**Background**

Building services and water plants need a 4 inch quarter-turn butterfly valve, with tapped lugs and a hand lever, to shut off or throttle water. It sits between two pipe flanges. Fitters often take away the pipe on one side while the other side stays live.

**Goals**

- Tight shut-off in both directions at 13.8 bar (200 psi), and at that pressure with either flange removed.
- No separate flange gaskets.
- At least eight settings from shut to open, each holding by itself against the flow.
- One-handed use: at most 250 N at the hand at full pressure, and at most 40 N to release a setting. The handle must bear 250 N sideways or upward.
- A padlock with a 6 mm shackle must hold any setting against a passer-by.
- The stem's outer seal can be changed with the valve in the drained line.

**Constraints**

- Flanges: ASME Class 125/150, NPS 4, with eight 5/8-11 UNC bolts on a 190.5 mm circle. Face to face is 52 mm (API 609 category A). Pipe bore may be as small as 97 mm.
- The top must also take an ISO 5211 F07 actuator with a 14 mm square drive.
- Water up to 105 °C, no steam. Indoors or outdoors.
- Shell test at 1.5 times and seat test at 1.1 times working pressure.
- At most 9 kg, since one person holds it in place.
- At most 280 mm above the pipe's centre and 270 mm handle reach from the stem. 35 mm of lagging must fit over the pipe flange's rim (229 mm across), below the operator and its fasteners.
- 6,000 a year, as a middle-priced product.
- The maker has a machine shop, assembly and pressure testing. It buys from foundries, forges, rubber and plastics moulders, sheet-metal and powder-metal shops, spring makers, coaters and stockists of standard parts.

## Design

**What the water does to the disc**

The shut disc sets most of the sizes. At 104 mm across it has an area of 8,495 mm², so 1.38 MPa pushes it with 11.7 kN. The stem has to hand that to the body, about 5.9 kN at each side of the bore. I allow 45 N m to turn the disc at full pressure, from rubber and bearing friction together. That is an estimate until a valve is on the bench.

The hand limit of 250 N then asks for a hand at least 180 mm from the stem, and the reach limit is 270 mm. I make the lever 238 mm long, with the middle of the grip at 204 mm: 45 / 0.204 = 220 N. For strength I use the full 250 N, which is 51 N m.

**A seat that can't be pushed out**

Rubber could be bonded straight into the body. Then every iron casting goes through the rubber press, and a worn seat scraps the body. A loose rubber boot is cheaper, but with one flange gone nothing stiff holds it in. I choose a cartridge: EPDM cured on a phenolic ring, which is a light press fit, 133.1 in 133 mm. EPDM suits hot water.

The rubber's bore is 102.6 mm, so the disc squeezes it by 0.7 mm on the radius. The layer is 5 mm thick there, which makes 14%. The rubber also wraps round the ring's ends and stands 1.5 mm proud of each metal face. That replaces the gaskets, and the flanges stop on metal at 52 mm.

For dead-end service I estimate 15 kN on the cartridge. With the back flange off, the ring bears on a shoulder in the body, 129 mm inside. Contact is about 636 mm², so 24 MPa. With the front flange off, the ring's two stem holes bear on the stem: 2 x 10.25 x 17.95 = 368 mm², or 41 MPa. The holes are 18.5 mm, so the cartridge first moves about 0.3 mm and gives up some squeeze at the back flange, where about 1.2 of the 1.5 mm is left. A second shoulder would stop the cartridge going in, so this stays open: if the live joint weeps on test, the holes must fit the stem more closely.

Held only at those two holes, the ring also bends: 15 kN x 61.4 mm / 2π = 147 N m at each, or about 48 MPa on the section that the hole leaves. That is near the tensile strength of common moulded phenolic, even cold. Before release the ring needs a grade whose strength at 105 °C covers it, or a stronger core.

**Disc and stem**

The disc is aluminium bronze, which needs no coating in water. It is 11 mm thick in the middle and 4 mm at the rim, and its rim is turned to a sphere. At the flange face, 26 mm from the stem, the open disc is 90 mm wide, so it clears a 97 mm pipe. Investment casting gives the crowned plate, the hub and the round rim edges; only rim, hub ends and holes are cut.

One stem passes right through. Between the hub's end and the middle of the nearest bush there are 26.8 mm, so the bending moment is 5,860 x 26.8 = 157 N m. On 17.95 mm that is 277 MPa. With the front flange off, the ring adds 7.5 kN at each side, 15.6 mm from the bush's middle. That is 117 N m more, or 483 MPa in all. Hardened and tempered 420 bar yields at 600 MPa, only a fifth of which would be left, too little with a fitter at the open end. So the stem is 17-4PH in condition H1075, a dearer bar with 860 MPa yield, and 860 / 483 = 1.8. A 14 mm stem would see about 580 MPa with both flanges on, and would yield with the front one off. The pin hole is a weaker section, but it lies inside the hub, which carries part of the bending. I estimate about 270 MPa there with both flanges on, and in the same ratio 270 x 483 / 277 = 471 MPa with the front one off, to be tested.

A 6 mm pull dowel joins disc and stem. At 51 N m each side carries 51 / 0.01795 = 2.84 kN. The worse side is hollow for the dowel's M4 thread, with 15.7 mm² left: 181 MPa in shear, fine for a hardened pin. Its hole stops 1.5 mm short of the hub's far side, so only one end needs to seal.

Three PTFE-lined bushes carry the stem. The two beside the bore see 5,860 / (18 x 20) = 16 MPa, or 37 MPa with the front flange off. The lower bore is blind, so it needs no seal. At the top an 18 x 2.5 O-ring sits above the bushes, under a washer and a circlip, and can be changed from above. The index plate's foot overhangs the circlip. If the stem breaks, 1.38 MPa on 253 mm² pushes it with 350 N, and the plate holds it in.

**Body**

The body is ductile iron, sand cast flat with the parting in its middle plane. Eight lugs carry through threads. Each flange's bolts have 23 mm from their own side, well over one diameter. The top flange is 177 mm above the bore's centre. Its bolt heads hang down to 155.7 mm, which leaves 41 mm over the pipe flange's rim for lagging.

The neck and bottom boss are heavy places, and the foundry must feed them with good risers or they will have voids. Faces, seat bore, stem bore and threads are machined.

**Holding a setting**

A clamped friction plate would give any angle. But 45 N m at 38 mm radius is 1.18 kN, and at a friction of 0.15 it needs 7.9 kN of clamping. A hand won't do that in passing. So I use notches: eleven of them, 10° apart, take two teeth at a time and give ten positions.

The teeth are on a trigger that works as a see-saw inside the lever. The palm presses its pad, and 4° of tilt lifts the teeth 1.1 mm clear of the 3.5 mm notches. The force on them is 51 / 0.038 = 1.34 kN. Shared by two teeth, each 13 mm long and about 3.3 mm thick, that bends them to about 57 MPa, or twice that if one bears alone. Die-cast A380 yields at 160 MPa. The flanks lean 5°, so any friction above 0.09 keeps the teeth from climbing out.

Lever, trigger and index plate are all A380 die castings. A bent steel strip would carry the hand's load, but guides, spring seat and grip would become extra pieces. At 6,000 a year the dies pay for that shape. The lever is an open channel with walls of about 3 mm. Ribs beside the trigger's nose take the side load, so the pivot pin isn't twisted. The stem's square would overload aluminium at its corners, so the hub is cast round a sintered steel socket.

The lever's root is sized by the hand's upward pull. Where the channel begins, 28 mm from the stem, 250 N bends it with 250 x 0.176 = 44 N m. With a hub top 26 mm above the flange, the section modulus there would be about 640 mm³: 69 MPa, with local peaks of about 160, which is yield. So the hub's top is at 31 mm, and the arm rises from there. That gives about 1,070 mm³ and 41 MPa, and in the same ratio peaks of 160 x 41 / 69 = 95 MPa. It costs about 16 g and some casting time.

The stem's square stands 15 mm high, because the shallowest F07 actuators have sockets 16 mm deep, and a 19 mm square would strike their ends. The lever's own socket is 19.5 mm long, to spread the load in the hub. A 3 mm thick washer lies across its top, and the screw pulls the lever down on the stem's shoulder.

The plate is centred by four ribs in the F07 recess and held by two M8 bolts from below. At 18 N m each clamps with about 11 kN, and friction holds 0.15 x 2 x 11,250 x 0.035 = 118 N m. The 10 mm holes let the plate turn about 1.6° each way, so the first notch can be set to the shut disc. Two ends of a raised step stop the lever 1.5° past the end positions, so both can latch.

For the padlock, an 8 mm hole in the pad's tab puts the shackle on top of the grip, where it blocks the trigger.

**Putting it together**

1. Press the bushes into the bare body: two from inside the bore, one from above.
2. Press the cartridge in from the front against the shoulder, then put silicone grease on the hub ends and push in the disc.
3. Drop the stem through. A groove across its end shows how the disc will lie. Press in the pin.
4. Fit O-ring, washer and circlip, and pressure test.
5. Bolt on the index plate.
6. Put spring, trigger and pivot pin into the lever, then screw the lever to the stem.
7. Rivet on the nameplate.

**Against the brief**

- 13.8 bar both ways, shell test at 20.7 and seat test at 15.2 bar: to be tested. With both flanges on, the stem's 277 MPa becomes about 305 at the seat test.
- Either flange off: to be tested; 24 and 41 MPa on the ring where it bears, about 48 where it bends, for which its grade is still to be settled, and up to 483 MPa in the stem, against 860 MPa yield.
- No gaskets: met, 1.5 mm of rubber proud on each side.
- Settings: ten, so the count is met. That each holds against the flow rests on friction at the notches; to be tested, also wet and greasy.
- Hand force: 220 N, resting on the 45 N m estimate; to be tested.
- Release: about 25 N at the palm by estimate, once the hand on the lever has taken the flow's load off the teeth; to be tested.
- Handle at 250 N: to be tested, sideways and upward. Sideways I expect peaks of about 110 MPa. Upward, local peaks at the root come to about 95 by estimate, against 160 at yield: 160 / 95 = 1.7. The lever is not a step.
- 6 mm padlock: met. The trigger can still tip a little, but with the shackle flat on the grip the teeth stay at least 2 mm deep. It stops a hand, not someone who undoes the lever screw.
- Outer stem seal changed in the line: met, after lever and plate come off.
- Flange bolting and 52 mm face to face: met, eight 5/8-11 UNC threads on 190.5 mm, and 52 mm over the metal faces.
- F07 with 14 mm square: met, 15 mm high for sockets 16 mm deep or more.
- 97 mm pipe: met, 90 mm at the face.
- 105 °C and outdoor use: materials and coatings are chosen for it; to be tested.
- Mass: met, 7.6 kg of the 9 allowed.
- Height and reach: met, 249 and 238 mm, where 280 and 270 are the most.
- Lagging: met, 41 mm for 35.
- Price at 6,000 a year: not costed.

design.py (build123d, millimetres) builds the pieces and their assembly, and ends with product, the parts list, where each made piece names the folder of its shop programs. Its other words: bodies: what moves as one, the first standing still; joins: how the copies of a body hold; joints: a tree, each at 0 in the pose drawn; after: joints that move first; holds_by: the pair that keeps a setting, or hand, or load; flexible: thin and springy; stops: copies that meet at the end of a range; springs: their two ends; order: each copy with the way it comes from, and how far; show: about six seconds of the product at work; stands: false if it is held, hung or bolted down; mounted: what a wall, door or bench holds; yearly: how many are made in a year; spec: the ratings, loads, sizes and flows of such a product; turn: leaves its place by turning.

FILE: design.py
"""Lug butterfly valve, 4 inch, 200 psi, with a ten-position lever."""
import math

from build123d import *


DRAFT = 1.5
ON_FLOOR = (Align.CENTER, Align.CENTER, Align.MIN)
HANGING = (Align.CENTER, Align.CENTER, Align.MAX)

# Body: origin in the middle of the bore, the pipe along y, the stem along z
FACE_TO_FACE = 52  # API 609 category A, NPS 4
RING_D, FACE_D, SEAT_BORE, BORE_LEAD = 154, 151, 133, 1
STOP_BORE = 129  # a shoulder at the back: the seat cartridge is pressed home against it
LUGS, BOLT_CIRCLE = 8, 190.5  # ASME B16.5 Class 150, NPS 4
LUG_THREAD, LUG_PITCH, LUG_SINK = 15.875, 25.4 / 11, 18  # 5/8-11 UNC
LUG_R, LUG_WIDTH, LUG_FLANK, LUG_ROOT, CAST_EDGE = 18, 46, 8, 7, 2
NECK_FLAT, NECK_WIDE, NECK_DEEP, NECK_BLEND = 28, 35, 32, 3
WEB_REACH, BOTTOM, TOP = 100, 114, 177
FLANGE_D, FLANGE_T, COLLAR_D = 90, 14, 48
F07_CIRCLE, F07_HOLE, F07_RECESS, F07_DEPTH = 70, 10, 55, 4  # ISO 5211 F07
CLIP_ROOM, CLIP_FLOOR, DRAIN = 28, TOP - 7, 6  # room for circlip and gland washer, drained to the back
CORD, GLAND_D, GLAND, GLAND_LEAD = 2.5, 22, 4.5, 1.2  # the O-ring and its counterbore, above the top bush
GLAND_FLOOR = CLIP_FLOOR - GLAND
BUSH_D, BUSH_BORE, BUSH_L, BUSH_LEAD, BUSH_JOINT = 20, 18, 20, 0.6, 0.26  # ISO 3547, PTFE lined
BORE_END = 87  # the lower stem bore is blind, and its end stops the bush

# Seat cartridge
SEAT_D, SEAT_WIDTH, SEAT_BAND, SEAT_MOUTH, SEAT_ROUND = 134, 55, 24, 108, 3
BACKING_D = SEAT_BORE + 0.1  # a light press fit, so that the body bears the pressure
BACKING_BORE, BACKING_WIDTH, BACKING_DRAFT, BACKING_LEAD = 112.6, 44, 1, 0.5
BACKING_HOLE = 18.5  # bears on the stem when the front flange is off, as the body's shoulder does for the back one
SEAT_BACK = STOP_BORE - 0.4  # the back lip passes through the shoulder
SQUEEZE, HUB_SQUEEZE = 0.7, 1  # on the disc's radius; on each hub end
SEAT_HOLE, SEAT_GRIP = 17, 55.5  # the rubber grips the stem out to this radius

# Disc and stem
DISC_D, DISC_RIM, DISC_EDGE, DISC_T, DISC_HIGH, HUB_D, HUB_BLEND = 104, 4, 1.5, 11, 100.4, 28, 8
PANEL_X, PANEL_W, PANEL_H, PANEL_RIB, PANEL_RISE = -30, 9, 28, 1.3, 0.7
PIN_D, PIN_L, PIN_Z, PIN_DEPTH, PIN_SUNK = 6, 26, 34, 26.5, 0.3  # ISO 8735, pressed in from the back
PIN_TIGHT, PIN_SLIP = PIN_D - 0.03, PIN_D + 0.03  # reamed: it seals in the disc and slips through the stem
PULL_THREAD, PULL_DEPTH, PULL_DRILL, PULL_DRILL_DEPTH = 4, 6, 3.3, 10  # an M4 screw draws the pin out for service
PLAY = 0.05  # of the stem in bushes, disc and lever
STEM_D, STEM_END, STEM_LEAD, LEAD_ANGLE = BUSH_BORE - PLAY, BORE_END - 0.5, 1.5, 30
SQUARE, SQUARE_CORNER, SQUARE_LEAD = 14, 1.5, 0.8  # ISO 5211 square
SHOULDER, STEM_PROUD = -0.5, 15  # the square's ends, over the top flange's face; the shallowest actuator sockets are 16 deep
MARK_W, MARK_DEPTH = 2, 1  # a groove across the stem's end lies as the disc does
STEM_THREAD, STEM_SINK, STEM_TAP_DRILL, STEM_TAP_DEPTH, STEM_DRILL_DEPTH = 6, 6.6, 5, 14, 17  # M6
SHIM_D, SHIM_T = 25, 1  # DIN 988 gland washer
CLIP_GROOVE, CLIP_SLOT, CLIP_T, CLIP_Z = 17, 1.3, 1.2, CLIP_FLOOR + SHIM_T + 0.2  # DIN 471

# Index plate, lever and trigger: origin on the top flange, the shut lever along x
WALL, EDGE, BLEND = 3, 1.5, 1
PLATE_T, STEP_D, STEP_H = 12, 72, 4
GATE_FLAT = 0.5  # the gate is trimmed off the plate's back
CUP_D, CUP_FLOOR, PLATE_HOLE = 38, SHOULDER - 0.7, 19
SPIGOT_D, SPIGOT_H, SPIGOT_RIB = F07_RECESS - 0.2, F07_DEPTH - 0.3, 4  # four ribs centre the plate in the F07 recess
BOLT_D, BOLT_BOSS, BOLT_RELIEF = 8, 15, 12  # M8, tapped through
POSITIONS, TRAVEL = 10, 90
OVERTRAVEL = 1.5  # the stops lie this far past the end positions
PITCH = TRAVEL / (POSITIONS - 1)
POSE = PITCH
NOTCH_FROM, NOTCH_ANGLE, NOTCH_FLOOR, NOTCH_DRAFT = 29.5, 6, 8.5, 5
LEVER_HUB, HUB_TOP, HUB_FLOOR = 32, 31, 19  # the screw's washer lies on the hub's floor
SOCKET_D, SOCKET_TOP, SOCKET_BLEND, RECESS_D = 35, 15.5, 3, 23  # the hub is wider inside the plate's cup
INSERT_D, INSERT_L, FLUTE_D, FLUTE_L = 27, HUB_FLOOR - SHOULDER, 5, 16  # steel socket, cast into the hub
REACH, ROOT_W, TIP_W = 238, 28, 24
SOLE, FOOT, FOOT_FROM, FOOT_TO = PLATE_T + 0.8, 11, 47, 61
ARM_FROM, ARM_ANGLE, KNEE = 20, 13.4, 148
GRIP_UNDER, GRIP_FROM, GRIP_RISE, GRIP_TOP, GRIP_ROUND = 37, 170, 55, 51.5, 2
WINDOW_FROM, WINDOW_TO, TROUGH_W = 144, 165, 15.8
WINDOW_W, FLOOR_CORNER, ROOF_CORNER = 17, 7, 3  # the arm's walls thicken toward the window, and its corners are round
CHANNEL_FROM, CORE_X, CORE_Y, CORE_L, CORE_W = 28, 22, 6, 7, 5  # the arm's root is solid but for two cored slots
PIVOT_X, PIVOT_Z, PIVOT_D, PIVOT_L, PIVOT_HOLE, PIVOT_EYE = 110, 39, 4, 24, 4.2, 7.5  # ISO 8752 spring pin
GUIDES = ((35, 18, 14.2), (50, 30, 18), (PIVOT_X, 10, 15.5))  # thick walls beside the trigger: place, length, gap
NOSE_X, NOSE_W, NOSE_SOLE, NOSE_TOP, HEEL_X = 31, 13, PLATE_T + 0.3, 19.5, 50
PAD_FROM, PAD_END, PAD_TOP, PAD_TAIL = 180, 234.5, 72, 70
BACK_KNEE = 56.588  # the trigger's back at the window, just under the lever's roof
BELLY_TO, PAD_UNDER, PAD_W, TRIGGER_WALL = 160, 48.6, 17, 2.5
HEEL_GAP, TAIL_GAP = 5.5, 12.8  # between the trigger's walls, which are thickest where the teeth twist them
TOOTH_FROM, TOOTH_TO, TOOTH_PLAY, PRESS = 31.5, 44.5, 0.35, 4  # two teeth, with play for the powder coat
LOCK_X, LOCK_Z, LOCK_D = 226, 56, 8  # a shackle here lies on the grip and blocks the trigger
TAB_T, TAB_ROOM = 4, 6  # the hole is in a thin tab, and the walls stand back for the shackle's bow
SPRING_X, SPRING_D, SPRING_WIRE, SPRING_L, SPRING_SEAT, PEG_D, PEG_L = 190, 7, 0.9, 25, 44, 4.8, 4

# Nameplate
TAG, TAG_CORNER, TAG_T, TAG_Z, TAG_HOLE, RIVET_OFF = 24, 1.5, 0.5, 138, 2.3, 8.5
RIVET_D, RIVET_L, RIVET_HEAD, RIVET_HIGH, RIVET_DEPTH = 2, 4, 3.5, 1.2, 4.5  # ISO 8746

# Bought fasteners
BOLT_L, BOLT_FLATS, BOLT_HEAD = 30, 13, 5.3  # ISO 4017 M8
LOCK_WASHER_D, LOCK_WASHER_T = 14.8, 2  # DIN 127 B, M8
SCREW_LOCK_D, SCREW_LOCK_T = 11.8, 1.6  # DIN 127 B, M6
SCREW_L, SCREW_HEAD_D, SCREW_HEAD, SCREW_KEY = 16, 10.5, 3.3, 4  # ISO 7380 M6
WASHER_D, WASHER_HOLE, WASHER_T = 17, 6.4, 3  # DIN 7349 M6, screwed down on the lever's steel socket

LUG_PLACES = PolarLocations(BOLT_CIRCLE / 2, LUGS, 180 / LUGS).locations
F07_PLACES = PolarLocations(F07_CIRCLE / 2, 4, 45, rotate=False).locations
BOLT_PLACES = PolarLocations(F07_CIRCLE / 2, 2, -45, rotate=False).locations
RIVET_PLACES = [(-RIVET_OFF, -RIVET_OFF), (RIVET_OFF, RIVET_OFF)]


def tan(degrees):
    return math.tan(math.radians(degrees))


def rim(faces):
    """The edges round a group of faces."""
    return ShapeList(e for f in faces for e in f.edges() if sum(e in g.edges() for g in faces) == 1)


def tops(part):
    return part.faces().filter_by(lambda f: f.normal_at().Z > 0.5)


def drilled(d, depth):
    """A blind hole down from z = 0, with the point of a 118 degree drill."""
    with BuildPart() as hole:
        with BuildSketch(Plane.XZ):
            Polygon((0, 0), (0, -depth - d / 2 / tan(59)), (d / 2, -depth), (d / 2, 0), align=None)
        revolve(axis=Axis.Z)
    return hole.part


def body_casting():
    """Ring, lugs, neck and bottom boss, drafted from the parting at y = 0."""
    with BuildSketch() as lug:
        Circle(LUG_R)
        x, y = LUG_R * math.sin(math.radians(LUG_FLANK)), LUG_R * math.cos(math.radians(LUG_FLANK))
        root = y + 2 * LUG_R * tan(LUG_FLANK)
        Polygon((x, -y), (x, y), (x - 2 * LUG_R, root), (x - 2 * LUG_R, -root), align=None)
    with BuildPart() as neck:
        with BuildSketch(Plane.XY.offset(-BOTTOM)) as section:
            with BuildLine():
                x, y = NECK_FLAT / 2, NECK_DEEP / 2
                ThreePointArc((x, -y), (NECK_WIDE / 2, 0), (x, y))
                Line((x, y), (-x, y))
                ThreePointArc((-x, y), (-NECK_WIDE / 2, 0), (-x, -y))
                Line((-x, -y), (x, -y))
            make_face()
            fillet(section.vertices(), CAST_EDGE)
        extrude(amount=BOTTOM + TOP - FLANGE_T)
        with BuildSketch(Plane.YZ):  # draft on the boss's end
            side = -BOTTOM + NECK_DEEP * tan(DRAFT)
            Polygon((0, -BOTTOM), (NECK_DEEP, side), (NECK_DEEP, TOP), (-NECK_DEEP, TOP), (-NECK_DEEP, side), align=None)
        extrude(amount=NECK_WIDE, both=True, mode=Mode.INTERSECT)
        with Locations((0, 0, TOP - FLANGE_T)):  # left by facing the bolt seats
            Cylinder(COLLAR_D / 2, CAST_EDGE, align=HANGING)
        fillet(neck.faces().filter_by(Plane.XY).sort_by(Axis.Z)[0].inner_wires()[0].edges(), NECK_BLEND)
    with BuildPart() as casting:
        with BuildSketch(Plane.XZ) as star:
            Circle(RING_D / 2)
            with Locations(LUG_PLACES):
                add(lug.sketch)
            fillet([v for v in star.vertices() if abs(math.hypot(v.X, v.Y) - RING_D / 2) < 0.01], LUG_ROOT)
        extrude(amount=LUG_WIDTH / 2)
        draft([f for f in casting.faces() if abs(f.normal_at().Y) < 0.5], Plane.XZ, DRAFT)
        fillet(casting.faces().sort_by(Axis.Y)[0].edges(), CAST_EDGE)
        with BuildSketch(Plane.XZ):  # webs from the neck and the boss to their lugs
            Rectangle(BOLT_CIRCLE * math.sin(math.pi / LUGS), 2 * WEB_REACH)
        extrude(amount=NECK_DEEP / 2, taper=DRAFT)
        webs = casting.faces().filter_by(Plane.XZ).group_by(Axis.Y)[1]
        fillet([e for e in rim(webs) if abs(e.center().Z) < WEB_REACH - 1], NECK_BLEND)
        with BuildSketch(Plane.XZ):  # raised face
            Circle(FACE_D / 2 + FACE_TO_FACE / 2 * tan(DRAFT))
        extrude(amount=FACE_TO_FACE / 2, taper=DRAFT)
        mirror(about=Plane.XZ)
        add(neck.part)
    return casting.part


def make_body():
    with BuildPart() as body:
        add(body_casting())
        with Locations((0, 0, TOP)):
            Cylinder(FLANGE_D / 2, FLANGE_T, align=HANGING)
            Cylinder(F07_RECESS / 2, F07_DEPTH, align=HANGING, mode=Mode.SUBTRACT)
            with Locations(F07_PLACES):
                Cylinder(F07_HOLE / 2, FLANGE_T, align=HANGING, mode=Mode.SUBTRACT)
        with BuildSketch(Plane.XY.offset(CLIP_FLOOR)):
            Circle(CLIP_ROOM / 2)
            Rectangle(DRAIN, FLANGE_D, align=(Align.CENTER, Align.MIN))
        extrude(amount=FLANGE_T, mode=Mode.SUBTRACT)
        with Locations(Plane.XZ.offset(FACE_TO_FACE / 2)):
            CounterSinkHole(SEAT_BORE / 2, SEAT_BORE / 2 + BORE_LEAD, (FACE_TO_FACE + BACKING_WIDTH) / 2, counter_sink_angle=90)
        with Locations(Plane.XZ.reverse().offset(FACE_TO_FACE / 2)):
            CounterSinkHole(STOP_BORE / 2, STOP_BORE / 2 + BORE_LEAD / 2, counter_sink_angle=90)
        for face in (Plane.XZ, Plane.XZ.reverse()):
            with Locations(face.offset(LUG_WIDTH / 2)), Locations(LUG_PLACES):
                CounterSinkHole(LUG_THREAD / 2, LUG_SINK / 2, LUG_WIDTH, counter_sink_angle=90)
        with Locations((0, 0, CLIP_FLOOR)):
            CounterSinkHole(GLAND_D / 2, GLAND_D / 2 + GLAND_LEAD * tan(LEAD_ANGLE), GLAND, counter_sink_angle=2 * LEAD_ANGLE)
            add(drilled(BUSH_D, CLIP_FLOOR + BORE_END), mode=Mode.SUBTRACT)
        with Locations(Plane.XZ.offset(NECK_DEEP / 2) * Pos(0, TAG_Z)), Locations(*RIVET_PLACES):
            add(drilled(RIVET_D, RIVET_DEPTH), mode=Mode.SUBTRACT)
    return body.part


def backing_blank(stock=0.0, crest=0.0):
    """The ring, with stock on its outside and a crest there for draft."""
    with BuildPart() as ring:
        with BuildSketch():
            inner, outer, y = BACKING_BORE / 2, BACKING_D / 2 + stock, BACKING_WIDTH / 2
            lean = y * tan(BACKING_DRAFT)
            Polygon((inner, 0), (inner + lean, -y), (outer, -y), (outer + crest, 0), (outer, y), (inner + lean, y), align=None)
        revolve(axis=Axis.Y)
    return ring.part


def make_backing_ring():
    with BuildPart() as ring:
        add(backing_blank())
        chamfer(ring.faces().sort_by(Axis.Y)[-1].outer_wire().edges(), BACKING_LEAD)
        Hole(BACKING_HOLE / 2)
    return ring.part


def make_seat():
    with BuildPart() as seat:
        with BuildSketch() as section:
            bore, y, end = DISC_D / 2 - SQUEEZE, SEAT_WIDTH / 2, BACKING_WIDTH / 2
            front, back = ([(bore, side * SEAT_BAND / 2), (SEAT_MOUTH / 2, side * y), (lip / 2, side * y), (lip / 2, side * end), (BACKING_D / 2 - WALL, side * end)]
                           for side, lip in ((-1, SEAT_D), (1, SEAT_BACK)))
            Polygon(*reversed(back), *front, align=None)
            fillet([v for v in section.vertices() if abs(v.Y) > y - 0.01 and v.X < BACKING_BORE / 2], SEAT_ROUND)
            fillet([v for v in section.vertices() if abs(v.Y) > y - 0.01 and v.X > SEAT_BACK / 2 - 1], 1)
        revolve(axis=Axis.Y)
        flat = DISC_HIGH / 2 - HUB_SQUEEZE
        with BuildSketch(Plane.YZ), PolarLocations(0, 2):  # flats for the hub's ends
            Polygon((-HUB_D / 2 - 1, flat), (HUB_D / 2 + 1, flat), (y - SEAT_ROUND, SEAT_MOUTH / 2), (SEAT_ROUND - y, SEAT_MOUTH / 2), align=None)
        extrude(amount=HUB_D, both=True)
        add(backing_blank(), mode=Mode.SUBTRACT)
        Hole(SEAT_HOLE / 2)
        with Locations(Plane.XY.offset(SEAT_GRIP), Plane.XY.reverse().offset(SEAT_GRIP)):
            Cylinder(BACKING_HOLE / 2, WALL, align=ON_FLOOR, mode=Mode.SUBTRACT)
    return seat.part


def lens(rise=0.0):
    """The disc's crowned plate, run on past its rim."""
    with BuildPart() as plate:
        with BuildSketch():
            with BuildLine():
                crown = (DISC_T - DISC_RIM) / 2
                radius, r = ((DISC_D / 2) ** 2 + crown**2) / (2 * crown), DISC_D / 2 + WALL
                middle = DISC_T / 2 + rise
                edge = middle - radius + math.sqrt(radius**2 - r**2)
                TangentArc((0, middle), (r, edge), tangent=(1, 0))
                TangentArc((0, -middle), (r, -edge), tangent=(1, 0))
                Line((r, edge), (r, -edge))
                Line((0, middle), (0, -middle))
            make_face()
        revolve(axis=Axis.Y)
    return plate.part


def disc_form(inset=0.0):
    """Plate and hub, blended and run on past the rim; inset makes them thinner all over."""
    with BuildPart() as form:
        add(lens(-inset))
        Cylinder(HUB_D / 2 - inset, DISC_D + HUB_D)
        fillet(form.edges().filter_by(GeomType.BSPLINE).filter_by(lambda e: e.length > HUB_D), HUB_BLEND + inset)
    return form.part


def disc_blank():
    """Plate, hub and marking panel inside the sphere that the rim is turned to; both edges of the rim are round."""
    with BuildPart() as panel:
        with BuildSketch(Plane.XZ), Locations((PANEL_X, 0)):
            Rectangle(PANEL_W, PANEL_H)
            Rectangle(PANEL_W - 2 * PANEL_RIB, PANEL_H - 2 * PANEL_RIB, mode=Mode.SUBTRACT)
        extrude(amount=DISC_T)
        add(lens(PANEL_RISE), mode=Mode.INTERSECT)
    with BuildPart() as blank:
        add(disc_form())
        Sphere(DISC_D / 2, mode=Mode.INTERSECT)
        fillet(rim(blank.faces().filter_by(lambda f: abs(f.position_at(0.5, 0.5).length - DISC_D / 2) < 0.01)), DISC_EDGE)
        add(panel.part)
        Box(2 * DISC_D, 2 * DISC_D, DISC_HIGH, mode=Mode.INTERSECT)
    return blank.part


def make_disc():
    with BuildPart() as disc:
        add(disc_blank())
        Hole(BUSH_BORE / 2)
        with Locations(Location((0, HUB_D / 2, PIN_Z), (-90, 0, 0))):
            Hole(PIN_TIGHT / 2, PIN_DEPTH)
    return disc.part


def make_stem():
    with BuildPart() as stem:
        with Locations((0, 0, -STEM_END)):
            Cylinder(STEM_D / 2, STEM_END + TOP + STEM_PROUD, align=ON_FLOOR)
        chamfer(stem.edges().filter_by(GeomType.CIRCLE), STEM_LEAD, STEM_LEAD * tan(LEAD_ANGLE), reference=stem.faces().filter_by(GeomType.CYLINDER)[0])
        with BuildSketch(Plane.XY.offset(CLIP_Z)):
            Circle(STEM_D)
            Circle(CLIP_GROOVE / 2, mode=Mode.SUBTRACT)
        extrude(amount=CLIP_SLOT, mode=Mode.SUBTRACT)
        with BuildSketch(Plane.XY.offset(TOP + SHOULDER)):
            Circle(STEM_D)
            Rectangle(SQUARE - PLAY, SQUARE - PLAY, mode=Mode.SUBTRACT)
        extrude(amount=STEM_PROUD - SHOULDER, mode=Mode.SUBTRACT)
        with BuildSketch(Plane.XY.offset(TOP + STEM_PROUD)):  # the flats' lead-in
            Rectangle(SQUARE - PLAY - 2 * SQUARE_LEAD, SQUARE - PLAY - 2 * SQUARE_LEAD)
        extrude(amount=STEM_PROUD + TOP + STEM_END, dir=(0, 0, -1), taper=-45, mode=Mode.INTERSECT)
        with Locations((0, 0, TOP + STEM_PROUD)):
            Box(STEM_D, MARK_W, MARK_DEPTH, align=HANGING, mode=Mode.SUBTRACT)
            add(drilled(STEM_TAP_DRILL, STEM_DRILL_DEPTH), mode=Mode.SUBTRACT)
            CounterSinkHole(STEM_THREAD / 2, STEM_SINK / 2, STEM_TAP_DEPTH, counter_sink_angle=90)
        with Locations(Location((0, 0, PIN_Z), (90, 0, 0))):
            Hole(PIN_SLIP / 2)
    return stem.part


def wedge(r0, r1, play=0.0):
    """The plan of a notch, or with play of the tooth."""
    half = [(r, r * tan(NOTCH_ANGLE / 2) - play) for r in (r0, r1)]
    return [(x, -y) for x, y in half] + half[::-1]


def plate_spigot():
    """The cup's foot and its four ribs, which reach down into the top flange's recess."""
    with BuildPart() as spigot:
        with BuildSketch(Plane.XY.offset(-SPIGOT_H)), PolarLocations(0, 2, 60, 180):
            Rectangle(SPIGOT_D, SPIGOT_RIB)
        extrude(amount=SPIGOT_H + PLATE_T - 1, taper=-DRAFT)
        Cylinder(SPIGOT_D / 2, 2 * PLATE_T, mode=Mode.INTERSECT)
        Cone(CUP_D / 2 + WALL - SPIGOT_H * tan(2 * DRAFT), CUP_D / 2 + WALL, SPIGOT_H, align=HANGING)
    return spigot.part


def plate_hollow():
    """The room under the index plate."""
    with BuildPart() as hollow:
        with BuildSketch() as plan:
            Circle(FLANGE_D / 2 - WALL - 0.5)
            Circle(CUP_D / 2 + WALL, mode=Mode.SUBTRACT)
            with PolarLocations(FLANGE_D / 2, 2, -45):  # bosses for the bolts
                SlotCenterToCenter(FLANGE_D - F07_CIRCLE, BOLT_BOSS, mode=Mode.SUBTRACT)
            fillet([v for v in plan.vertices() if abs(v.X) > BOLT_D and abs(v.Y) > BOLT_D and math.hypot(v.X, v.Y) > FLANGE_D / 2 - WALL - 1], 2.5)
        extrude(amount=PLATE_T - WALL)
        draft([f for f in hollow.faces() if abs(f.normal_at().Z) < 0.5], Plane.XY, 2 * DRAFT)
        fillet(rim(tops(hollow)), BLEND)
        with BuildSketch(Plane.XY.offset(NOTCH_FLOOR - WALL)):  # thicker under the notches
            with Locations((-ROOT_W / 3, -ROOT_W / 3)):
                Rectangle(FLANGE_D, FLANGE_D, align=(Align.MIN, Align.MIN))
        extrude(amount=PLATE_T, taper=-2 * DRAFT, mode=Mode.SUBTRACT)
        add(plate_spigot(), mode=Mode.SUBTRACT)
    return hollow.part


def plate_casting():
    with BuildPart() as plate:
        with BuildSketch():
            Circle(FLANGE_D / 2)
        extrude(amount=PLATE_T, taper=DRAFT)
        fillet(plate.faces().sort_by(Axis.Z)[-1].edges(), 1)
        with BuildSketch(), Locations((0, FLANGE_D / 2)):
            Rectangle(FLANGE_D, 2 * GATE_FLAT)
        extrude(amount=PLATE_T, taper=-DRAFT, mode=Mode.SUBTRACT)
        with BuildSketch(Plane.XY.offset(PLATE_T)):  # the step's two ends stop the lever
            Circle(STEP_D / 2)
            with Locations(Rot(0, 0, -OVERTRAVEL), Rot(0, 0, OVERTRAVEL)), Locations((-ROOT_W / 2, -ROOT_W / 2)):
                Rectangle(STEP_D, STEP_D, align=(Align.MIN, Align.MIN), mode=Mode.SUBTRACT)
        extrude(amount=STEP_H, taper=DRAFT)
        with BuildSketch(Plane.XY.offset(PLATE_T)), Locations(BOLT_PLACES):
            Circle(BOLT_RELIEF / 2)
        extrude(amount=STEP_H, taper=-2 * DRAFT, mode=Mode.SUBTRACT)
        add(plate_spigot())
        with BuildSketch(Plane.XY.offset(CUP_FLOOR)):  # the cup's floor keeps circlip and stem in
            Circle(CUP_D / 2)
        extrude(amount=HUB_TOP, taper=-DRAFT, mode=Mode.SUBTRACT)
        fillet(plate.edges().filter_by_position(Axis.Z, CUP_FLOOR - 0.01, CUP_FLOOR + 0.01), BLEND)
        with BuildSketch(Plane.XY.offset(-SPIGOT_H)):
            Circle(PLATE_HOLE / 2)
        extrude(amount=SPIGOT_H, taper=-2 * DRAFT, mode=Mode.SUBTRACT)
        with BuildSketch(Plane.XY.offset(NOTCH_FLOOR)), PolarLocations(0, POSITIONS + 1, -PITCH / 2, TRAVEL + PITCH, endpoint=True):
            Polygon(*wedge(NOTCH_FROM, FLANGE_D / 2 + 1, (PLATE_T - NOTCH_FLOOR) * tan(NOTCH_DRAFT)), align=None)
        extrude(amount=PLATE_T - NOTCH_FLOOR, taper=-NOTCH_DRAFT, mode=Mode.SUBTRACT)
        add(plate_hollow(), mode=Mode.SUBTRACT)
    return plate.part


def make_index_plate():
    with BuildPart() as plate:
        add(plate_casting())
        with Locations(BOLT_PLACES):
            Hole(BOLT_D / 2)
    return plate.part


def drafted(plan, base, side, draft=DRAFT):
    """A die-cast form: half a plan at height base, mirrored, drawn upward with draft and cut to a side view."""
    with BuildPart() as form:
        with BuildSketch(Plane.XY.offset(base)):
            Polygon(*[(x, -y) for x, y in plan], *plan[::-1], align=None)
        extrude(amount=max(z for x, z in side) - base + 1, taper=draft)
        with BuildSketch(Plane.XZ):
            Polygon(*side, align=None)
        extrude(amount=LEVER_HUB, both=True, mode=Mode.INTERSECT)
    return form.part


def ridge(x):
    """The height of the arm's top."""
    return HUB_TOP + (x - ARM_FROM) * tan(ARM_ANGLE)


UNDERSIDE = [(-LEVER_HUB, SOLE), (FOOT_FROM - 1, SOLE), (FOOT_FROM, FOOT), (FOOT_TO, FOOT), (KNEE, GRIP_UNDER), (REACH + 1, GRIP_UNDER)]
LEVER_PLAN = [(0, ROOT_W / 2), (FOOT_TO, ROOT_W / 2), (REACH + 1, TIP_W / 2)]
FLOOR = GRIP_UNDER + WALL


def lever_channel():
    """The room under the arm, less the trigger's guides, and the slots in the root."""
    plan = [(CHANNEL_FROM, ROOT_W / 2 - WALL), (FOOT_TO, ROOT_W / 2 - WALL), (WINDOW_TO + WALL, WINDOW_W / 2)]
    side = [(0, FOOT - 1), (WINDOW_TO + 1, FOOT - 1), (WINDOW_TO, FLOOR), (WINDOW_FROM, ridge(WINDOW_FROM) - WALL), (ARM_FROM, HUB_TOP - WALL), (0, HUB_TOP - WALL)]
    with BuildPart() as channel:
        add(drafted(plan, FOOT - 1, side))
        fillet(channel.faces().sort_by(Axis.X)[-1].edges().group_by(Axis.Z)[1], FLOOR_CORNER)
        fillet(rim(tops(channel).filter_by(lambda f: f.center().X < WINDOW_FROM)).filter_by(lambda e: e.center().X < WINDOW_FROM - 1), BLEND)
        with BuildSketch(Plane.XY.offset(FOOT - 1)):
            for x, length, gap in GUIDES:
                with Locations((x, (gap + ROOT_W) / 2), (x, -(gap + ROOT_W) / 2)):
                    RectangleRounded(length, ROOT_W, BLEND)
        extrude(amount=PAD_TOP, taper=-DRAFT, mode=Mode.SUBTRACT)
        with BuildSketch(Plane.XY.offset(FOOT)), Locations((CORE_X, CORE_Y), (CORE_X, -CORE_Y)):
            SlotOverall(CORE_L, CORE_W)
        extrude(amount=HUB_TOP - WALL - FOOT, taper=DRAFT)
        fillet(tops(channel).filter_by(lambda f: f.center().X < CHANNEL_FROM).edges(), BLEND)
    return channel.part


def lever_trough():
    """The room in the grip that the trigger sinks into, open to the channel at its front."""
    lip = PAD_UNDER - 0.5
    side = [(WINDOW_FROM - 1, PAD_TOP), (WINDOW_FROM, ridge(WINDOW_FROM) - WALL), (WINDOW_TO, FLOOR),
            (PAD_END + 0.2, FLOOR), (PAD_END + 0.5, lip), (REACH + 1, lip), (REACH + 1, PAD_TOP)]
    with BuildPart() as trough:
        add(drafted([(KNEE - ROOT_W, TROUGH_W / 2), (REACH + 1, TROUGH_W / 2)], FLOOR, side, -DRAFT))
        fillet(trough.faces().sort_by(Axis.Z)[0].edges().filter_by(Axis.X), BLEND / 2)
        fillet(trough.faces().sort_by(Axis.X)[0].edges().group_by(Axis.Z)[1], ROOF_CORNER)
    return trough.part


def insert_blank():
    """The steel socket's outside: four blind flutes lock it in the hub."""
    with BuildPart() as insert, Locations((0, 0, SHOULDER)):
        Cylinder(INSERT_D / 2, INSERT_L, align=ON_FLOOR)
        with PolarLocations(INSERT_D / 2, 4):
            Cylinder(FLUTE_D / 2, FLUTE_L, align=ON_FLOOR, mode=Mode.SUBTRACT)
    return insert.part


def make_lever_insert():
    with BuildPart() as insert:
        add(insert_blank())
        with BuildSketch(Plane.XY.offset(SHOULDER)):
            RectangleRounded(SQUARE, SQUARE, SQUARE_CORNER)
        extrude(amount=INSERT_L, mode=Mode.SUBTRACT)
    return insert.part


def socket_blend():
    """A cove between the hub's foot and the arm's sole."""
    with BuildPart() as cove:
        with BuildSketch(Plane.XZ), Locations((SOCKET_D / 2 + SOCKET_BLEND, SOLE - SOCKET_BLEND)):
            Rectangle(SOCKET_BLEND + 1, SOCKET_BLEND, align=(Align.MAX, Align.MIN))
            Circle(SOCKET_BLEND + 0.1, mode=Mode.SUBTRACT)
        revolve(axis=Axis.Z)
        with BuildSketch(Plane.XY.offset(SOLE)):
            Rectangle(SOCKET_D, ROOT_W - 2 * (SOLE - FOOT) * tan(DRAFT), align=(Align.MIN, Align.CENTER))
        extrude(amount=SOCKET_BLEND, dir=(0, 0, -1), taper=DRAFT, mode=Mode.INTERSECT)
    return cove.part


def lever_casting():
    top = [(REACH + 1, GRIP_TOP), (GRIP_FROM, GRIP_RISE), (KNEE, ridge(KNEE)), (ARM_FROM, HUB_TOP), (-LEVER_HUB, HUB_TOP)]
    with BuildPart() as lever:
        add(drafted(LEVER_PLAN, FOOT, UNDERSIDE + top))
        with BuildSketch(Plane.XY.offset(SOLE)):
            Circle(LEVER_HUB / 2)
        extrude(amount=HUB_TOP - SOLE, taper=DRAFT)
        fillet(rim(tops(lever)), EDGE)
        under = lever.faces().filter_by(lambda f: f.normal_at().Z < -0.5 and f.center().X > FOOT_TO)
        fillet([e for e in rim(under) if e.center().Z > SOLE], GRIP_ROUND)
        with BuildSketch(Plane.XY.offset(SOLE)) as socket:
            Circle(SOCKET_D / 2)
        extrude(amount=SOCKET_TOP - SOLE, taper=DRAFT)
        extrude(socket.sketch, amount=SOLE - SHOULDER, dir=(0, 0, -1), taper=DRAFT)
        add(socket_blend())
        with BuildSketch(Plane.XY.offset(HUB_FLOOR)):  # sinks the screw and its washer
            Circle(RECESS_D / 2)
        extrude(amount=HUB_TOP, taper=-2 * DRAFT, mode=Mode.SUBTRACT)
        add(lever_channel(), mode=Mode.SUBTRACT)
        add(lever_trough(), mode=Mode.SUBTRACT)
        with Locations((SPRING_X, 0, FLOOR)):
            Cone(SPRING_D / 2 + 0.3, SPRING_D / 2, SPRING_SEAT - FLOOR, align=ON_FLOOR)
        with Locations((SPRING_X, 0, SPRING_SEAT)):
            Cone(PEG_D / 2, PEG_D / 2 - 0.5, PEG_L, align=ON_FLOOR)
    return lever.part


def make_lever():
    with BuildPart() as lever:
        add(lever_casting())
        add(insert_blank(), mode=Mode.SUBTRACT)
        with Locations(Location((PIVOT_X, 0, PIVOT_Z), (90, 0, 0))):
            Hole(PIVOT_D / 2)
    return lever.part


BELLY = [(NOSE_X - 1, NOSE_SOLE), (HEEL_X, NOSE_SOLE), (PIVOT_X, PIVOT_Z - PIVOT_EYE), (BELLY_TO, PAD_UNDER), (PAD_END + 1, PAD_UNDER)]
BACK = [(PAD_END + 1, PAD_TAIL), (PAD_FROM, PAD_TOP), (WINDOW_FROM, BACK_KNEE), (PIVOT_X, PIVOT_Z + PIVOT_EYE), (HEEL_X - WALL, NOSE_TOP), (NOSE_X - 1, NOSE_TOP)]


def trigger_channel():
    """The room under the trigger's back and beside the lock tab, less the tab and the spring's peg."""
    plan = [(HEEL_X, HEEL_GAP / 2), (PAD_END - TRIGGER_WALL, TAIL_GAP / 2)]
    roof, seat = [(x, z - TRIGGER_WALL) for x, z in BACK], SPRING_SEAT + SPRING_L
    side = [(NOSE_X - 1, NOTCH_FLOOR), (PAD_END + 1, NOTCH_FLOOR), roof[0], (SPRING_X + SPRING_D, seat), (PAD_FROM, seat), *roof[2:]]
    with BuildPart() as channel:
        add(drafted(plan, NOTCH_FLOOR, side))
        fillet(rim(tops(channel)), BLEND / 2)
        with BuildSketch(Plane.XY.offset(FLOOR)), Locations((LOCK_X - TAB_ROOM - 0.5, 0)):
            Rectangle(PAD_W, PAD_W + 2 * WALL, align=(Align.MIN, Align.CENTER))
        extrude(amount=LOCK_Z + TAB_ROOM - FLOOR, taper=DRAFT)
        with BuildSketch(Plane.XY.offset(LOCK_Z)) as tab, Locations((LOCK_X - LOCK_D, 0)):
            Rectangle(2 * PAD_W, TAB_T, align=(Align.MIN, Align.CENTER))
        extrude(amount=PAD_TOP - LOCK_Z, taper=-DRAFT, mode=Mode.SUBTRACT)
        extrude(tab.sketch, amount=LOCK_Z - FLOOR, dir=(0, 0, -1), taper=DRAFT, mode=Mode.SUBTRACT)
        with Locations((SPRING_X, 0, seat)):
            Cone(PEG_D / 2 - 0.5, PEG_D / 2, PEG_L, align=HANGING, mode=Mode.SUBTRACT)
    return channel.part


def trigger_casting():
    with BuildPart() as trigger:
        add(drafted([(NOSE_X, NOSE_W / 2), (PAD_END, PAD_W / 2)], NOTCH_FLOOR, BELLY + BACK))
        fillet(rim(tops(trigger)), EDGE)
        add(trigger_channel(), mode=Mode.SUBTRACT)
        with BuildSketch(Plane.XY.offset(NOSE_SOLE)), Locations(Rot(0, 0, -PITCH / 2), Rot(0, 0, PITCH / 2)):
            Polygon(*wedge(TOOTH_FROM, TOOTH_TO, TOOTH_PLAY), align=None)
        extrude(amount=NOSE_SOLE - NOTCH_FLOOR, dir=(0, 0, -1), taper=NOTCH_DRAFT)
        roots = trigger.edges().filter_by_position(Axis.Z, NOSE_SOLE - 0.01, NOSE_SOLE + 0.01)
        fillet(roots.filter_by(lambda e: 0.1 < abs(e.center().Y) < NOSE_W / 2 - 1 and e.center().X < TOOTH_TO and e.length > WALL * 2), BLEND / 2)
    return trigger.part


def make_trigger():
    with BuildPart() as trigger:
        add(trigger_casting())
        for x, z, d in ((PIVOT_X, PIVOT_Z, PIVOT_HOLE), (LOCK_X, LOCK_Z, LOCK_D)):
            with Locations(Location((x, 0, z), (90, 0, 0))):
                Hole(d / 2)
    return trigger.part


def make_nameplate():
    with BuildPart() as tag:
        with BuildSketch():
            RectangleRounded(TAG, TAG, TAG_CORNER)
            with Locations(*RIVET_PLACES):
                Circle(TAG_HOLE / 2, mode=Mode.SUBTRACT)
        extrude(amount=TAG_T)
    return tag.part


def tube(outer, inner, length):
    with BuildPart() as ring:
        Cylinder(outer / 2, length, align=ON_FLOOR)
        Hole(inner / 2)
    return ring.part


def make_spring():
    return tube(SPRING_D, SPRING_D - 2 * SPRING_WIRE, SPRING_L)


def make_bush():
    with BuildPart() as bush:
        add(tube(BUSH_D, BUSH_BORE, BUSH_L))  # sold oversize; it takes its size from the reamed bore
        outside = bush.faces().filter_by(GeomType.CYLINDER).sort_by(SortBy.AREA)[-1]
        chamfer(outside.edges().filter_by(GeomType.CIRCLE), BUSH_LEAD, BUSH_LEAD * tan(20), reference=outside)
        with Locations((BUSH_D / 2, 0)):  # the joint, away from the load
            Box(BUSH_D, BUSH_JOINT, BUSH_L, align=ON_FLOOR, mode=Mode.SUBTRACT)
    return bush.part


def make_o_ring():
    with BuildPart() as ring:
        Torus((BUSH_BORE + GLAND_D) / 4, CORD / 2)
    return ring.part


def make_gland_washer():
    return tube(SHIM_D, BUSH_BORE + 0.1, SHIM_T)


def make_disc_pin():
    with BuildPart() as pin:
        Cylinder(PIN_D / 2, PIN_L, align=HANGING)
        chamfer(pin.edges().filter_by(GeomType.CIRCLE), 0.6, 0.6 * tan(15), reference=pin.faces().filter_by(GeomType.CYLINDER)[0])
        CounterBoreHole(PULL_DRILL / 2, PULL_THREAD / 2, PULL_DEPTH, PULL_DRILL_DEPTH)
    return pin.part


def make_pivot_pin():
    with BuildPart() as pin:
        Cylinder(PIVOT_D / 2, PIVOT_L, align=HANGING)
        chamfer(pin.edges().filter_by(GeomType.CIRCLE), 0.75, 0.4)
        Hole(PIVOT_D / 2 - 0.8)
        with Locations((0, -PIVOT_D / 2)):
            Box(0.48, PIVOT_D, PIVOT_L, align=HANGING, mode=Mode.SUBTRACT)
    return pin.part


def make_circlip():
    with BuildPart() as clip:
        with BuildSketch():
            with Locations((0, 0.5)):
                Circle(CLIP_GROOVE / 2 + 1.9)
            with Locations((0, -9.5)):
                RectangleRounded(11.6, 5, 1.5)
            Circle(CLIP_GROOVE / 2, mode=Mode.SUBTRACT)
            Rectangle(3.6, CLIP_GROOVE, align=(Align.CENTER, Align.MAX), mode=Mode.SUBTRACT)
            with Locations((-3.8, -9.8), (3.8, -9.8)):
                Circle(1, mode=Mode.SUBTRACT)
        extrude(amount=CLIP_T)
    return clip.part


def split_washer(thread, outer, thickness):
    with BuildPart() as washer:
        add(tube(outer, thread + 0.1, thickness))
        with Locations(Location((thread, 0, thickness / 2), (30, 0, 0))):
            Box(thread + 2, 0.5, thread, mode=Mode.SUBTRACT)
    return washer.part


def make_lock_washer():
    return split_washer(BOLT_D, LOCK_WASHER_D, LOCK_WASHER_T)


def make_lever_lock_washer():
    return split_washer(STEM_THREAD, SCREW_LOCK_D, SCREW_LOCK_T)


def make_lever_washer():
    return tube(WASHER_D, WASHER_HOLE, WASHER_T)


def make_plate_bolt():
    with BuildPart() as bolt:
        with BuildSketch():
            RegularPolygon(BOLT_FLATS / 2, 6, major_radius=False)
        extrude(amount=BOLT_HEAD)
        Cone(BOLT_FLATS / 2 + BOLT_HEAD / tan(30), BOLT_FLATS / 2, BOLT_HEAD, align=ON_FLOOR, mode=Mode.INTERSECT)
        Cylinder(BOLT_D / 2, BOLT_L, align=HANGING)
    return bolt.part


def make_lever_screw():
    with BuildPart() as screw:
        with BuildSketch(Plane.XZ):
            with BuildLine():
                crown, brim = (SCREW_KEY / 2 + 0.5, SCREW_HEAD), (SCREW_HEAD_D / 2, 0.5)
                Polyline(crown, (0, SCREW_HEAD), (0, -SCREW_L), (STEM_THREAD / 2, -SCREW_L), (STEM_THREAD / 2, 0), (SCREW_HEAD_D / 2, 0), brim)
                RadiusArc(brim, crown, -STEM_THREAD)
            make_face()
        revolve(axis=Axis.Z)
        with BuildSketch(Plane.XY.offset(SCREW_HEAD)):
            RegularPolygon(SCREW_KEY / 2, 6, major_radius=False)
        extrude(amount=-SCREW_KEY / 2, mode=Mode.SUBTRACT)
    return screw.part


def make_rivet():
    with BuildPart() as rivet:
        with BuildSketch(Plane.XZ):
            with BuildLine():
                Polyline((0, RIVET_HIGH), (0, -RIVET_L), (RIVET_D / 2, -RIVET_L), (RIVET_D / 2, 0), (RIVET_HEAD / 2, 0))
                TangentArc((0, RIVET_HIGH), (RIVET_HEAD / 2, 0), tangent=(1, 0))
            make_face()
        revolve(axis=Axis.Z)
    return rivet.part


VALVE = Pos(0, 0, BOTTOM)
ROTOR = VALVE * Rot(0, 0, POSE)
HANDLE = ROTOR * Pos(0, 0, TOP)
TAG_PLACE = VALVE * Location((0, -NECK_DEEP / 2, TAG_Z), (90, 0, 0))
BUSH_ZS = [-BORE_END, BORE_END - BUSH_L, GLAND_FLOOR - BUSH_L]
UNDER_FLANGE = [VALVE * Pos(0, 0, TOP - FLANGE_T) * place * Rot(180, 0, 0) for place in BOLT_PLACES]

if __name__ == "__main__":
    bush, rivet, bolt, lock_washer = make_bush(), make_rivet(), make_plate_bolt(), make_lock_washer()
    assembly = Compound(children=[
        VALVE * make_body(),  # Body-1
        VALVE * make_backing_ring(),  # Backing ring-1
        VALVE * make_seat(),  # Seat-1
        *[VALVE * Pos(0, 0, z) * bush for z in BUSH_ZS],  # Bush
        VALVE * Pos(0, 0, GLAND_FLOOR + CORD / 2) * make_o_ring(),  # O-ring-1
        VALVE * Pos(0, 0, CLIP_FLOOR) * make_gland_washer(),  # Gland washer-1
        ROTOR * make_disc(),  # Disc-1
        ROTOR * make_stem(),  # Stem-1
        ROTOR * Location((0, HUB_D / 2 - PIN_SUNK, PIN_Z), (-90, 0, 0)) * make_disc_pin(),  # Disc pin-1
        ROTOR * Pos(0, 0, CLIP_Z + (CLIP_SLOT - CLIP_T) / 2) * make_circlip(),  # Circlip-1
        VALVE * Pos(0, 0, TOP) * make_index_plate(),  # Index plate-1
        *[place * lock_washer for place in UNDER_FLANGE],  # Lock washer
        *[place * Pos(0, 0, LOCK_WASHER_T) * bolt for place in UNDER_FLANGE],  # Plate bolt
        HANDLE * make_lever(),  # Lever-1
        HANDLE * make_lever_insert(),  # Lever insert-1
        HANDLE * make_trigger(),  # Trigger-1
        HANDLE * Location((PIVOT_X, -PIVOT_L / 2, PIVOT_Z), (90, 0, 0)) * make_pivot_pin(),  # Pivot pin-1
        HANDLE * Pos(SPRING_X, 0, SPRING_SEAT) * make_spring(),  # Spring-1
        HANDLE * Pos(0, 0, HUB_FLOOR) * make_lever_washer(),  # Lever washer-1
        HANDLE * Pos(0, 0, HUB_FLOOR + WASHER_T) * make_lever_lock_washer(),  # Lever lock washer-1
        HANDLE * Pos(0, 0, HUB_FLOOR + WASHER_T + SCREW_LOCK_T) * make_lever_screw(),  # Lever screw-1
        TAG_PLACE * make_nameplate(),  # Nameplate-1
        *[TAG_PLACE * Pos(x, y, TAG_T) * rivet for x, y in RIVET_PLACES],  # Rivet
    ])


def on_handle(x, z):
    return list((HANDLE * Pos(x, 0, z)).position)


def turned(x, y, z):
    return list((Rot(0, 0, POSE) * Pos(x, y, z)).position)


UP, DOWN, FRONT, ACROSS = [0, 0, 1], [0, 0, -1], [0, -1, 0], turned(0, 1, 0)
BLUE = "#0870d8 paint"

product = {
    "name": "Lug butterfly valve, 4 inch, with ten-position lever",
    "yearly": 6000,
    "pieces": {
        "Body": {"folder": "body", "material": "ductile iron", "finish": "#383236 paint"},
        "Backing ring": {"folder": "backing_ring", "material": "bakelite", "finish": "#4a2c1c plastic"},
        "Seat": {"folder": "seat", "material": "rubber EPDM", "finish": "black rubber"},
        "Disc": {"folder": "disc", "material": "bronze CuAl10", "finish": "bronze"},
        "Stem": {"folder": "stem", "material": "stainless steel 17-4PH", "finish": "stainless steel"},  # condition H1075
        "Index plate": {"folder": "index_plate", "material": "aluminium A380", "finish": BLUE},
        "Lever": {"folder": "lever", "material": "aluminium A380", "finish": BLUE},
        "Lever insert": {"folder": "lever_insert", "material": "sintered steel", "finish": "blackened steel"},
        "Trigger": {"folder": "trigger", "material": "aluminium A380", "finish": BLUE},
        "Spring": {"folder": "spring", "material": "stainless steel 304", "finish": "stainless steel"},
        "Nameplate": {"folder": "nameplate", "material": "aluminium 3003-H14", "finish": "#908a8e paint"},
        "Bush": {"bought": "wrapped composite bush 18 x 20 x 20", "material": "mild steel strip with sintered bronze and PTFE lining", "finish": "tin-plated steel", "grams": 8.95},
        "O-ring": {"bought": "ORING 18x2.5", "material": "rubber EPDM", "finish": "black rubber"},
        "Gland washer": {"bought": "shim ring 18 x 25 x 1, stainless A2, DIN 988", "material": "stainless steel 304", "finish": "stainless steel", "grams": 1.8},
        "Disc pin": {"bought": "pull dowel ISO 8735 6 x 26, M4 inside, no vent flat, hardened stainless C1", "material": "stainless steel 420", "finish": "stainless steel", "grams": 4.8},
        "Circlip": {"bought": "shaft circlip DIN 471 18 x 1.2, groove 17 x 1.3, stainless", "material": "stainless spring steel", "finish": "stainless steel", "grams": 1.1, "flexible": True},
        "Lock washer": {"bought": "spring lock washer M8, DIN 127 B, 8.1 x 14.8 x 2", "material": "zinc steel", "finish": "zinc steel", "grams": 1.8},
        "Plate bolt": {"bought": "ISO4017 M8x30", "finish": "zinc steel"},
        "Pivot pin": {"bought": "slotted spring pin ISO 8752 4 x 24, heavy duty, 11.24 kN", "material": "spring steel", "finish": "zinc steel", "grams": 1.4},
        "Lever washer": {"bought": "thick washer M6, DIN 7349, 6.4 x 17 x 3, zinc steel", "material": "zinc steel", "finish": "zinc steel", "grams": 4.6},
        "Lever lock washer": {"bought": "spring lock washer M6, DIN 127 B, 6.1 x 11.8 x 1.6", "material": "zinc steel", "finish": "zinc steel", "grams": 1},
        "Lever screw": {"bought": "ISO7380 M6x16", "finish": "zinc steel"},
        "Rivet": {"bought": "grooved pin 2 x 4, round head, steel, ISO 8746", "material": "mild steel", "finish": "zinc steel", "grams": 0.15},
    },
    "bodies": {
        "valve": ["Body-1"],
        "rotor": ["Disc-1", "Stem-1", "Disc pin-1", "Circlip-1", "Lever-1", "Lever insert-1", "Pivot pin-1", "Spring-1", "Lever washer-1", "Lever lock washer-1", "Lever screw-1"],
        "trigger": ["Trigger-1"],
    },
    "joins": [
        ["Seat-1", "Backing ring-1", "overmould"],
        ["Seat-1", "Body-1", "press"],
        ["Backing ring-1", "Body-1", "press"],
        *[[f"Bush-{n}", "Body-1", "press"] for n in (1, 2, 3)],
        ["Disc pin-1", "Disc-1", "press"],
        ["Lever-1", "Lever insert-1", "overmould"],
        ["Pivot pin-1", "Lever-1", "press"],
        *[[f"Rivet-{n}", "Body-1", "press"] for n in (1, 2)],
    ],
    "joints": [
        {"name": "turn", "type": "hinge", "on": "valve", "moves": "rotor", "at": [0, 0, BOTTOM], "axis": UP, "range": [-POSE - OVERTRAVEL, TRAVEL - POSE + OVERTRAVEL],
         "after": {"squeeze": PRESS}, "holds_by": ["Trigger-1", "Index plate-1"]},  # latches at ten positions only
        {"name": "squeeze", "type": "hinge", "on": "rotor", "moves": "trigger", "at": on_handle(PIVOT_X, PIVOT_Z), "axis": ACROSS, "range": [0, PRESS]},
    ],
    "stops": [
        {"joint": "turn", "at": -POSE - OVERTRAVEL, "between": ["Lever-1", "Index plate-1"]},
        {"joint": "turn", "at": TRAVEL - POSE + OVERTRAVEL, "between": ["Lever-1", "Index plate-1"]},
        {"joint": "squeeze", "at": 0, "between": ["Trigger-1", "Index plate-1"]},
        {"joint": "squeeze", "at": PRESS, "between": ["Trigger-1", "Lever-1"]},
    ],
    "springs": [{"copy": "Spring-1", "from": ["rotor", on_handle(SPRING_X, SPRING_SEAT)], "to": ["trigger", on_handle(SPRING_X, SPRING_SEAT + SPRING_L)]}],
    "order": [
        {"put": ["Body-1"]},
        {"put": ["Bush-1"], "path": [[0, 0, 40], [0, -60, 0]]},
        {"put": ["Bush-2"], "path": [[0, 0, -40], [0, -60, 0]]},
        {"put": ["Bush-3"], "from": UP, "travel": 50},
        {"group": "cartridge", "steps": [{"put": ["Backing ring-1"]}, {"put": ["Seat-1"], "from": FRONT, "travel": 60}]},
        {"put": ["@cartridge"], "from": FRONT, "travel": 80},
        {"put": ["Disc-1"], "from": FRONT, "travel": 70},
        {"put": ["Stem-1"], "from": UP, "travel": 280},
        {"put": ["Disc pin-1"], "from": ACROSS, "travel": 50},
        {"put": ["O-ring-1"], "from": UP, "travel": 50},
        {"put": ["Gland washer-1"], "from": UP, "travel": 50},
        {"put": ["Circlip-1"], "from": UP, "travel": 30},
        {"put": ["Index plate-1"], "from": UP, "travel": 30},
        {"put": ["Lock washer-1", "Lock washer-2"], "from": DOWN, "travel": 10},
        {"put": ["Plate bolt-1", "Plate bolt-2"], "from": DOWN, "travel": 35},
        {"group": "handle", "steps": [
            {"put": ["Lever insert-1"]},
            {"put": ["Lever-1"], "from": UP, "travel": 30},
            {"put": ["Spring-1"], "from": UP, "travel": 20},
            {"put": ["Trigger-1"], "from": turned(1, 0, tan(55)), "travel": 150,  # nose first through the window, clear of the spring, then swung down on it
             "turn": {"at": on_handle(WINDOW_FROM, ridge(WINDOW_FROM) - WALL), "axis": ACROSS, "angle": -40}},
            {"put": ["Pivot pin-1"], "from": ACROSS, "travel": 30},
        ]},
        {"put": ["@handle"], "from": UP, "travel": 30},
        {"put": ["Lever washer-1"], "from": UP, "travel": 15},
        {"put": ["Lever lock washer-1"], "from": UP, "travel": 15},
        {"put": ["Lever screw-1"], "from": UP, "travel": 25},
        {"put": ["Nameplate-1"], "from": FRONT, "travel": 20},
        {"put": ["Rivet-1", "Rivet-2"], "from": FRONT, "travel": 20},
    ],
    "show": [
        {"move": {"squeeze": PRESS}, "seconds": 0.5},
        {"move": {"turn": TRAVEL - POSE}, "seconds": 1.8},
        {"move": {"squeeze": 0}, "seconds": 0.6},
        {"move": {"squeeze": PRESS}, "seconds": 0.6},
        {"move": {"turn": -POSE}, "seconds": 2},
        {"move": {"squeeze": 0}, "seconds": 0.5},
    ],
    "stands": False,
    "mounted": ["Body-1"],
    "spec": {
        "size": [None, None, BOTTOM + TOP + PAD_TOP],
        "grams": 7600,
        "mates": [["Body-1", "class 150 flange 4", [0, FACE_TO_FACE / 2, BOTTOM], [0, 1, 0]],  # tapped lugs that take this flange, with no rim of their own
                  ["Body-1", "PCD 190.5"], ["Body-1", "5/8-11"], ["Body-1", "F07 valve top"]],
        "work": [{"drive": "turn", "by": "arm", "out": "turn", "travel": TRAVEL, "newtons": 45000}],  # 45 N m at full pressure
        "flows": [{"of": "water", "bar": 13.8, "in": [0, -24, BOTTOM], "out": [0, 24, BOTTOM], "open": {"turn": TRAVEL - POSE}, "shut": {"turn": -POSE}, "bore": 35}],  # on each side of the open disc
        "loads": [{"in": "Body-1", "bar": 13.8}, {"joint": "turn", "newtons": 250},
                  {"on": "Lever-1", "newtons": 250, "way": UP, "at": on_handle((GRIP_FROM + REACH) / 2, GRIP_UNDER)}],
    },
}
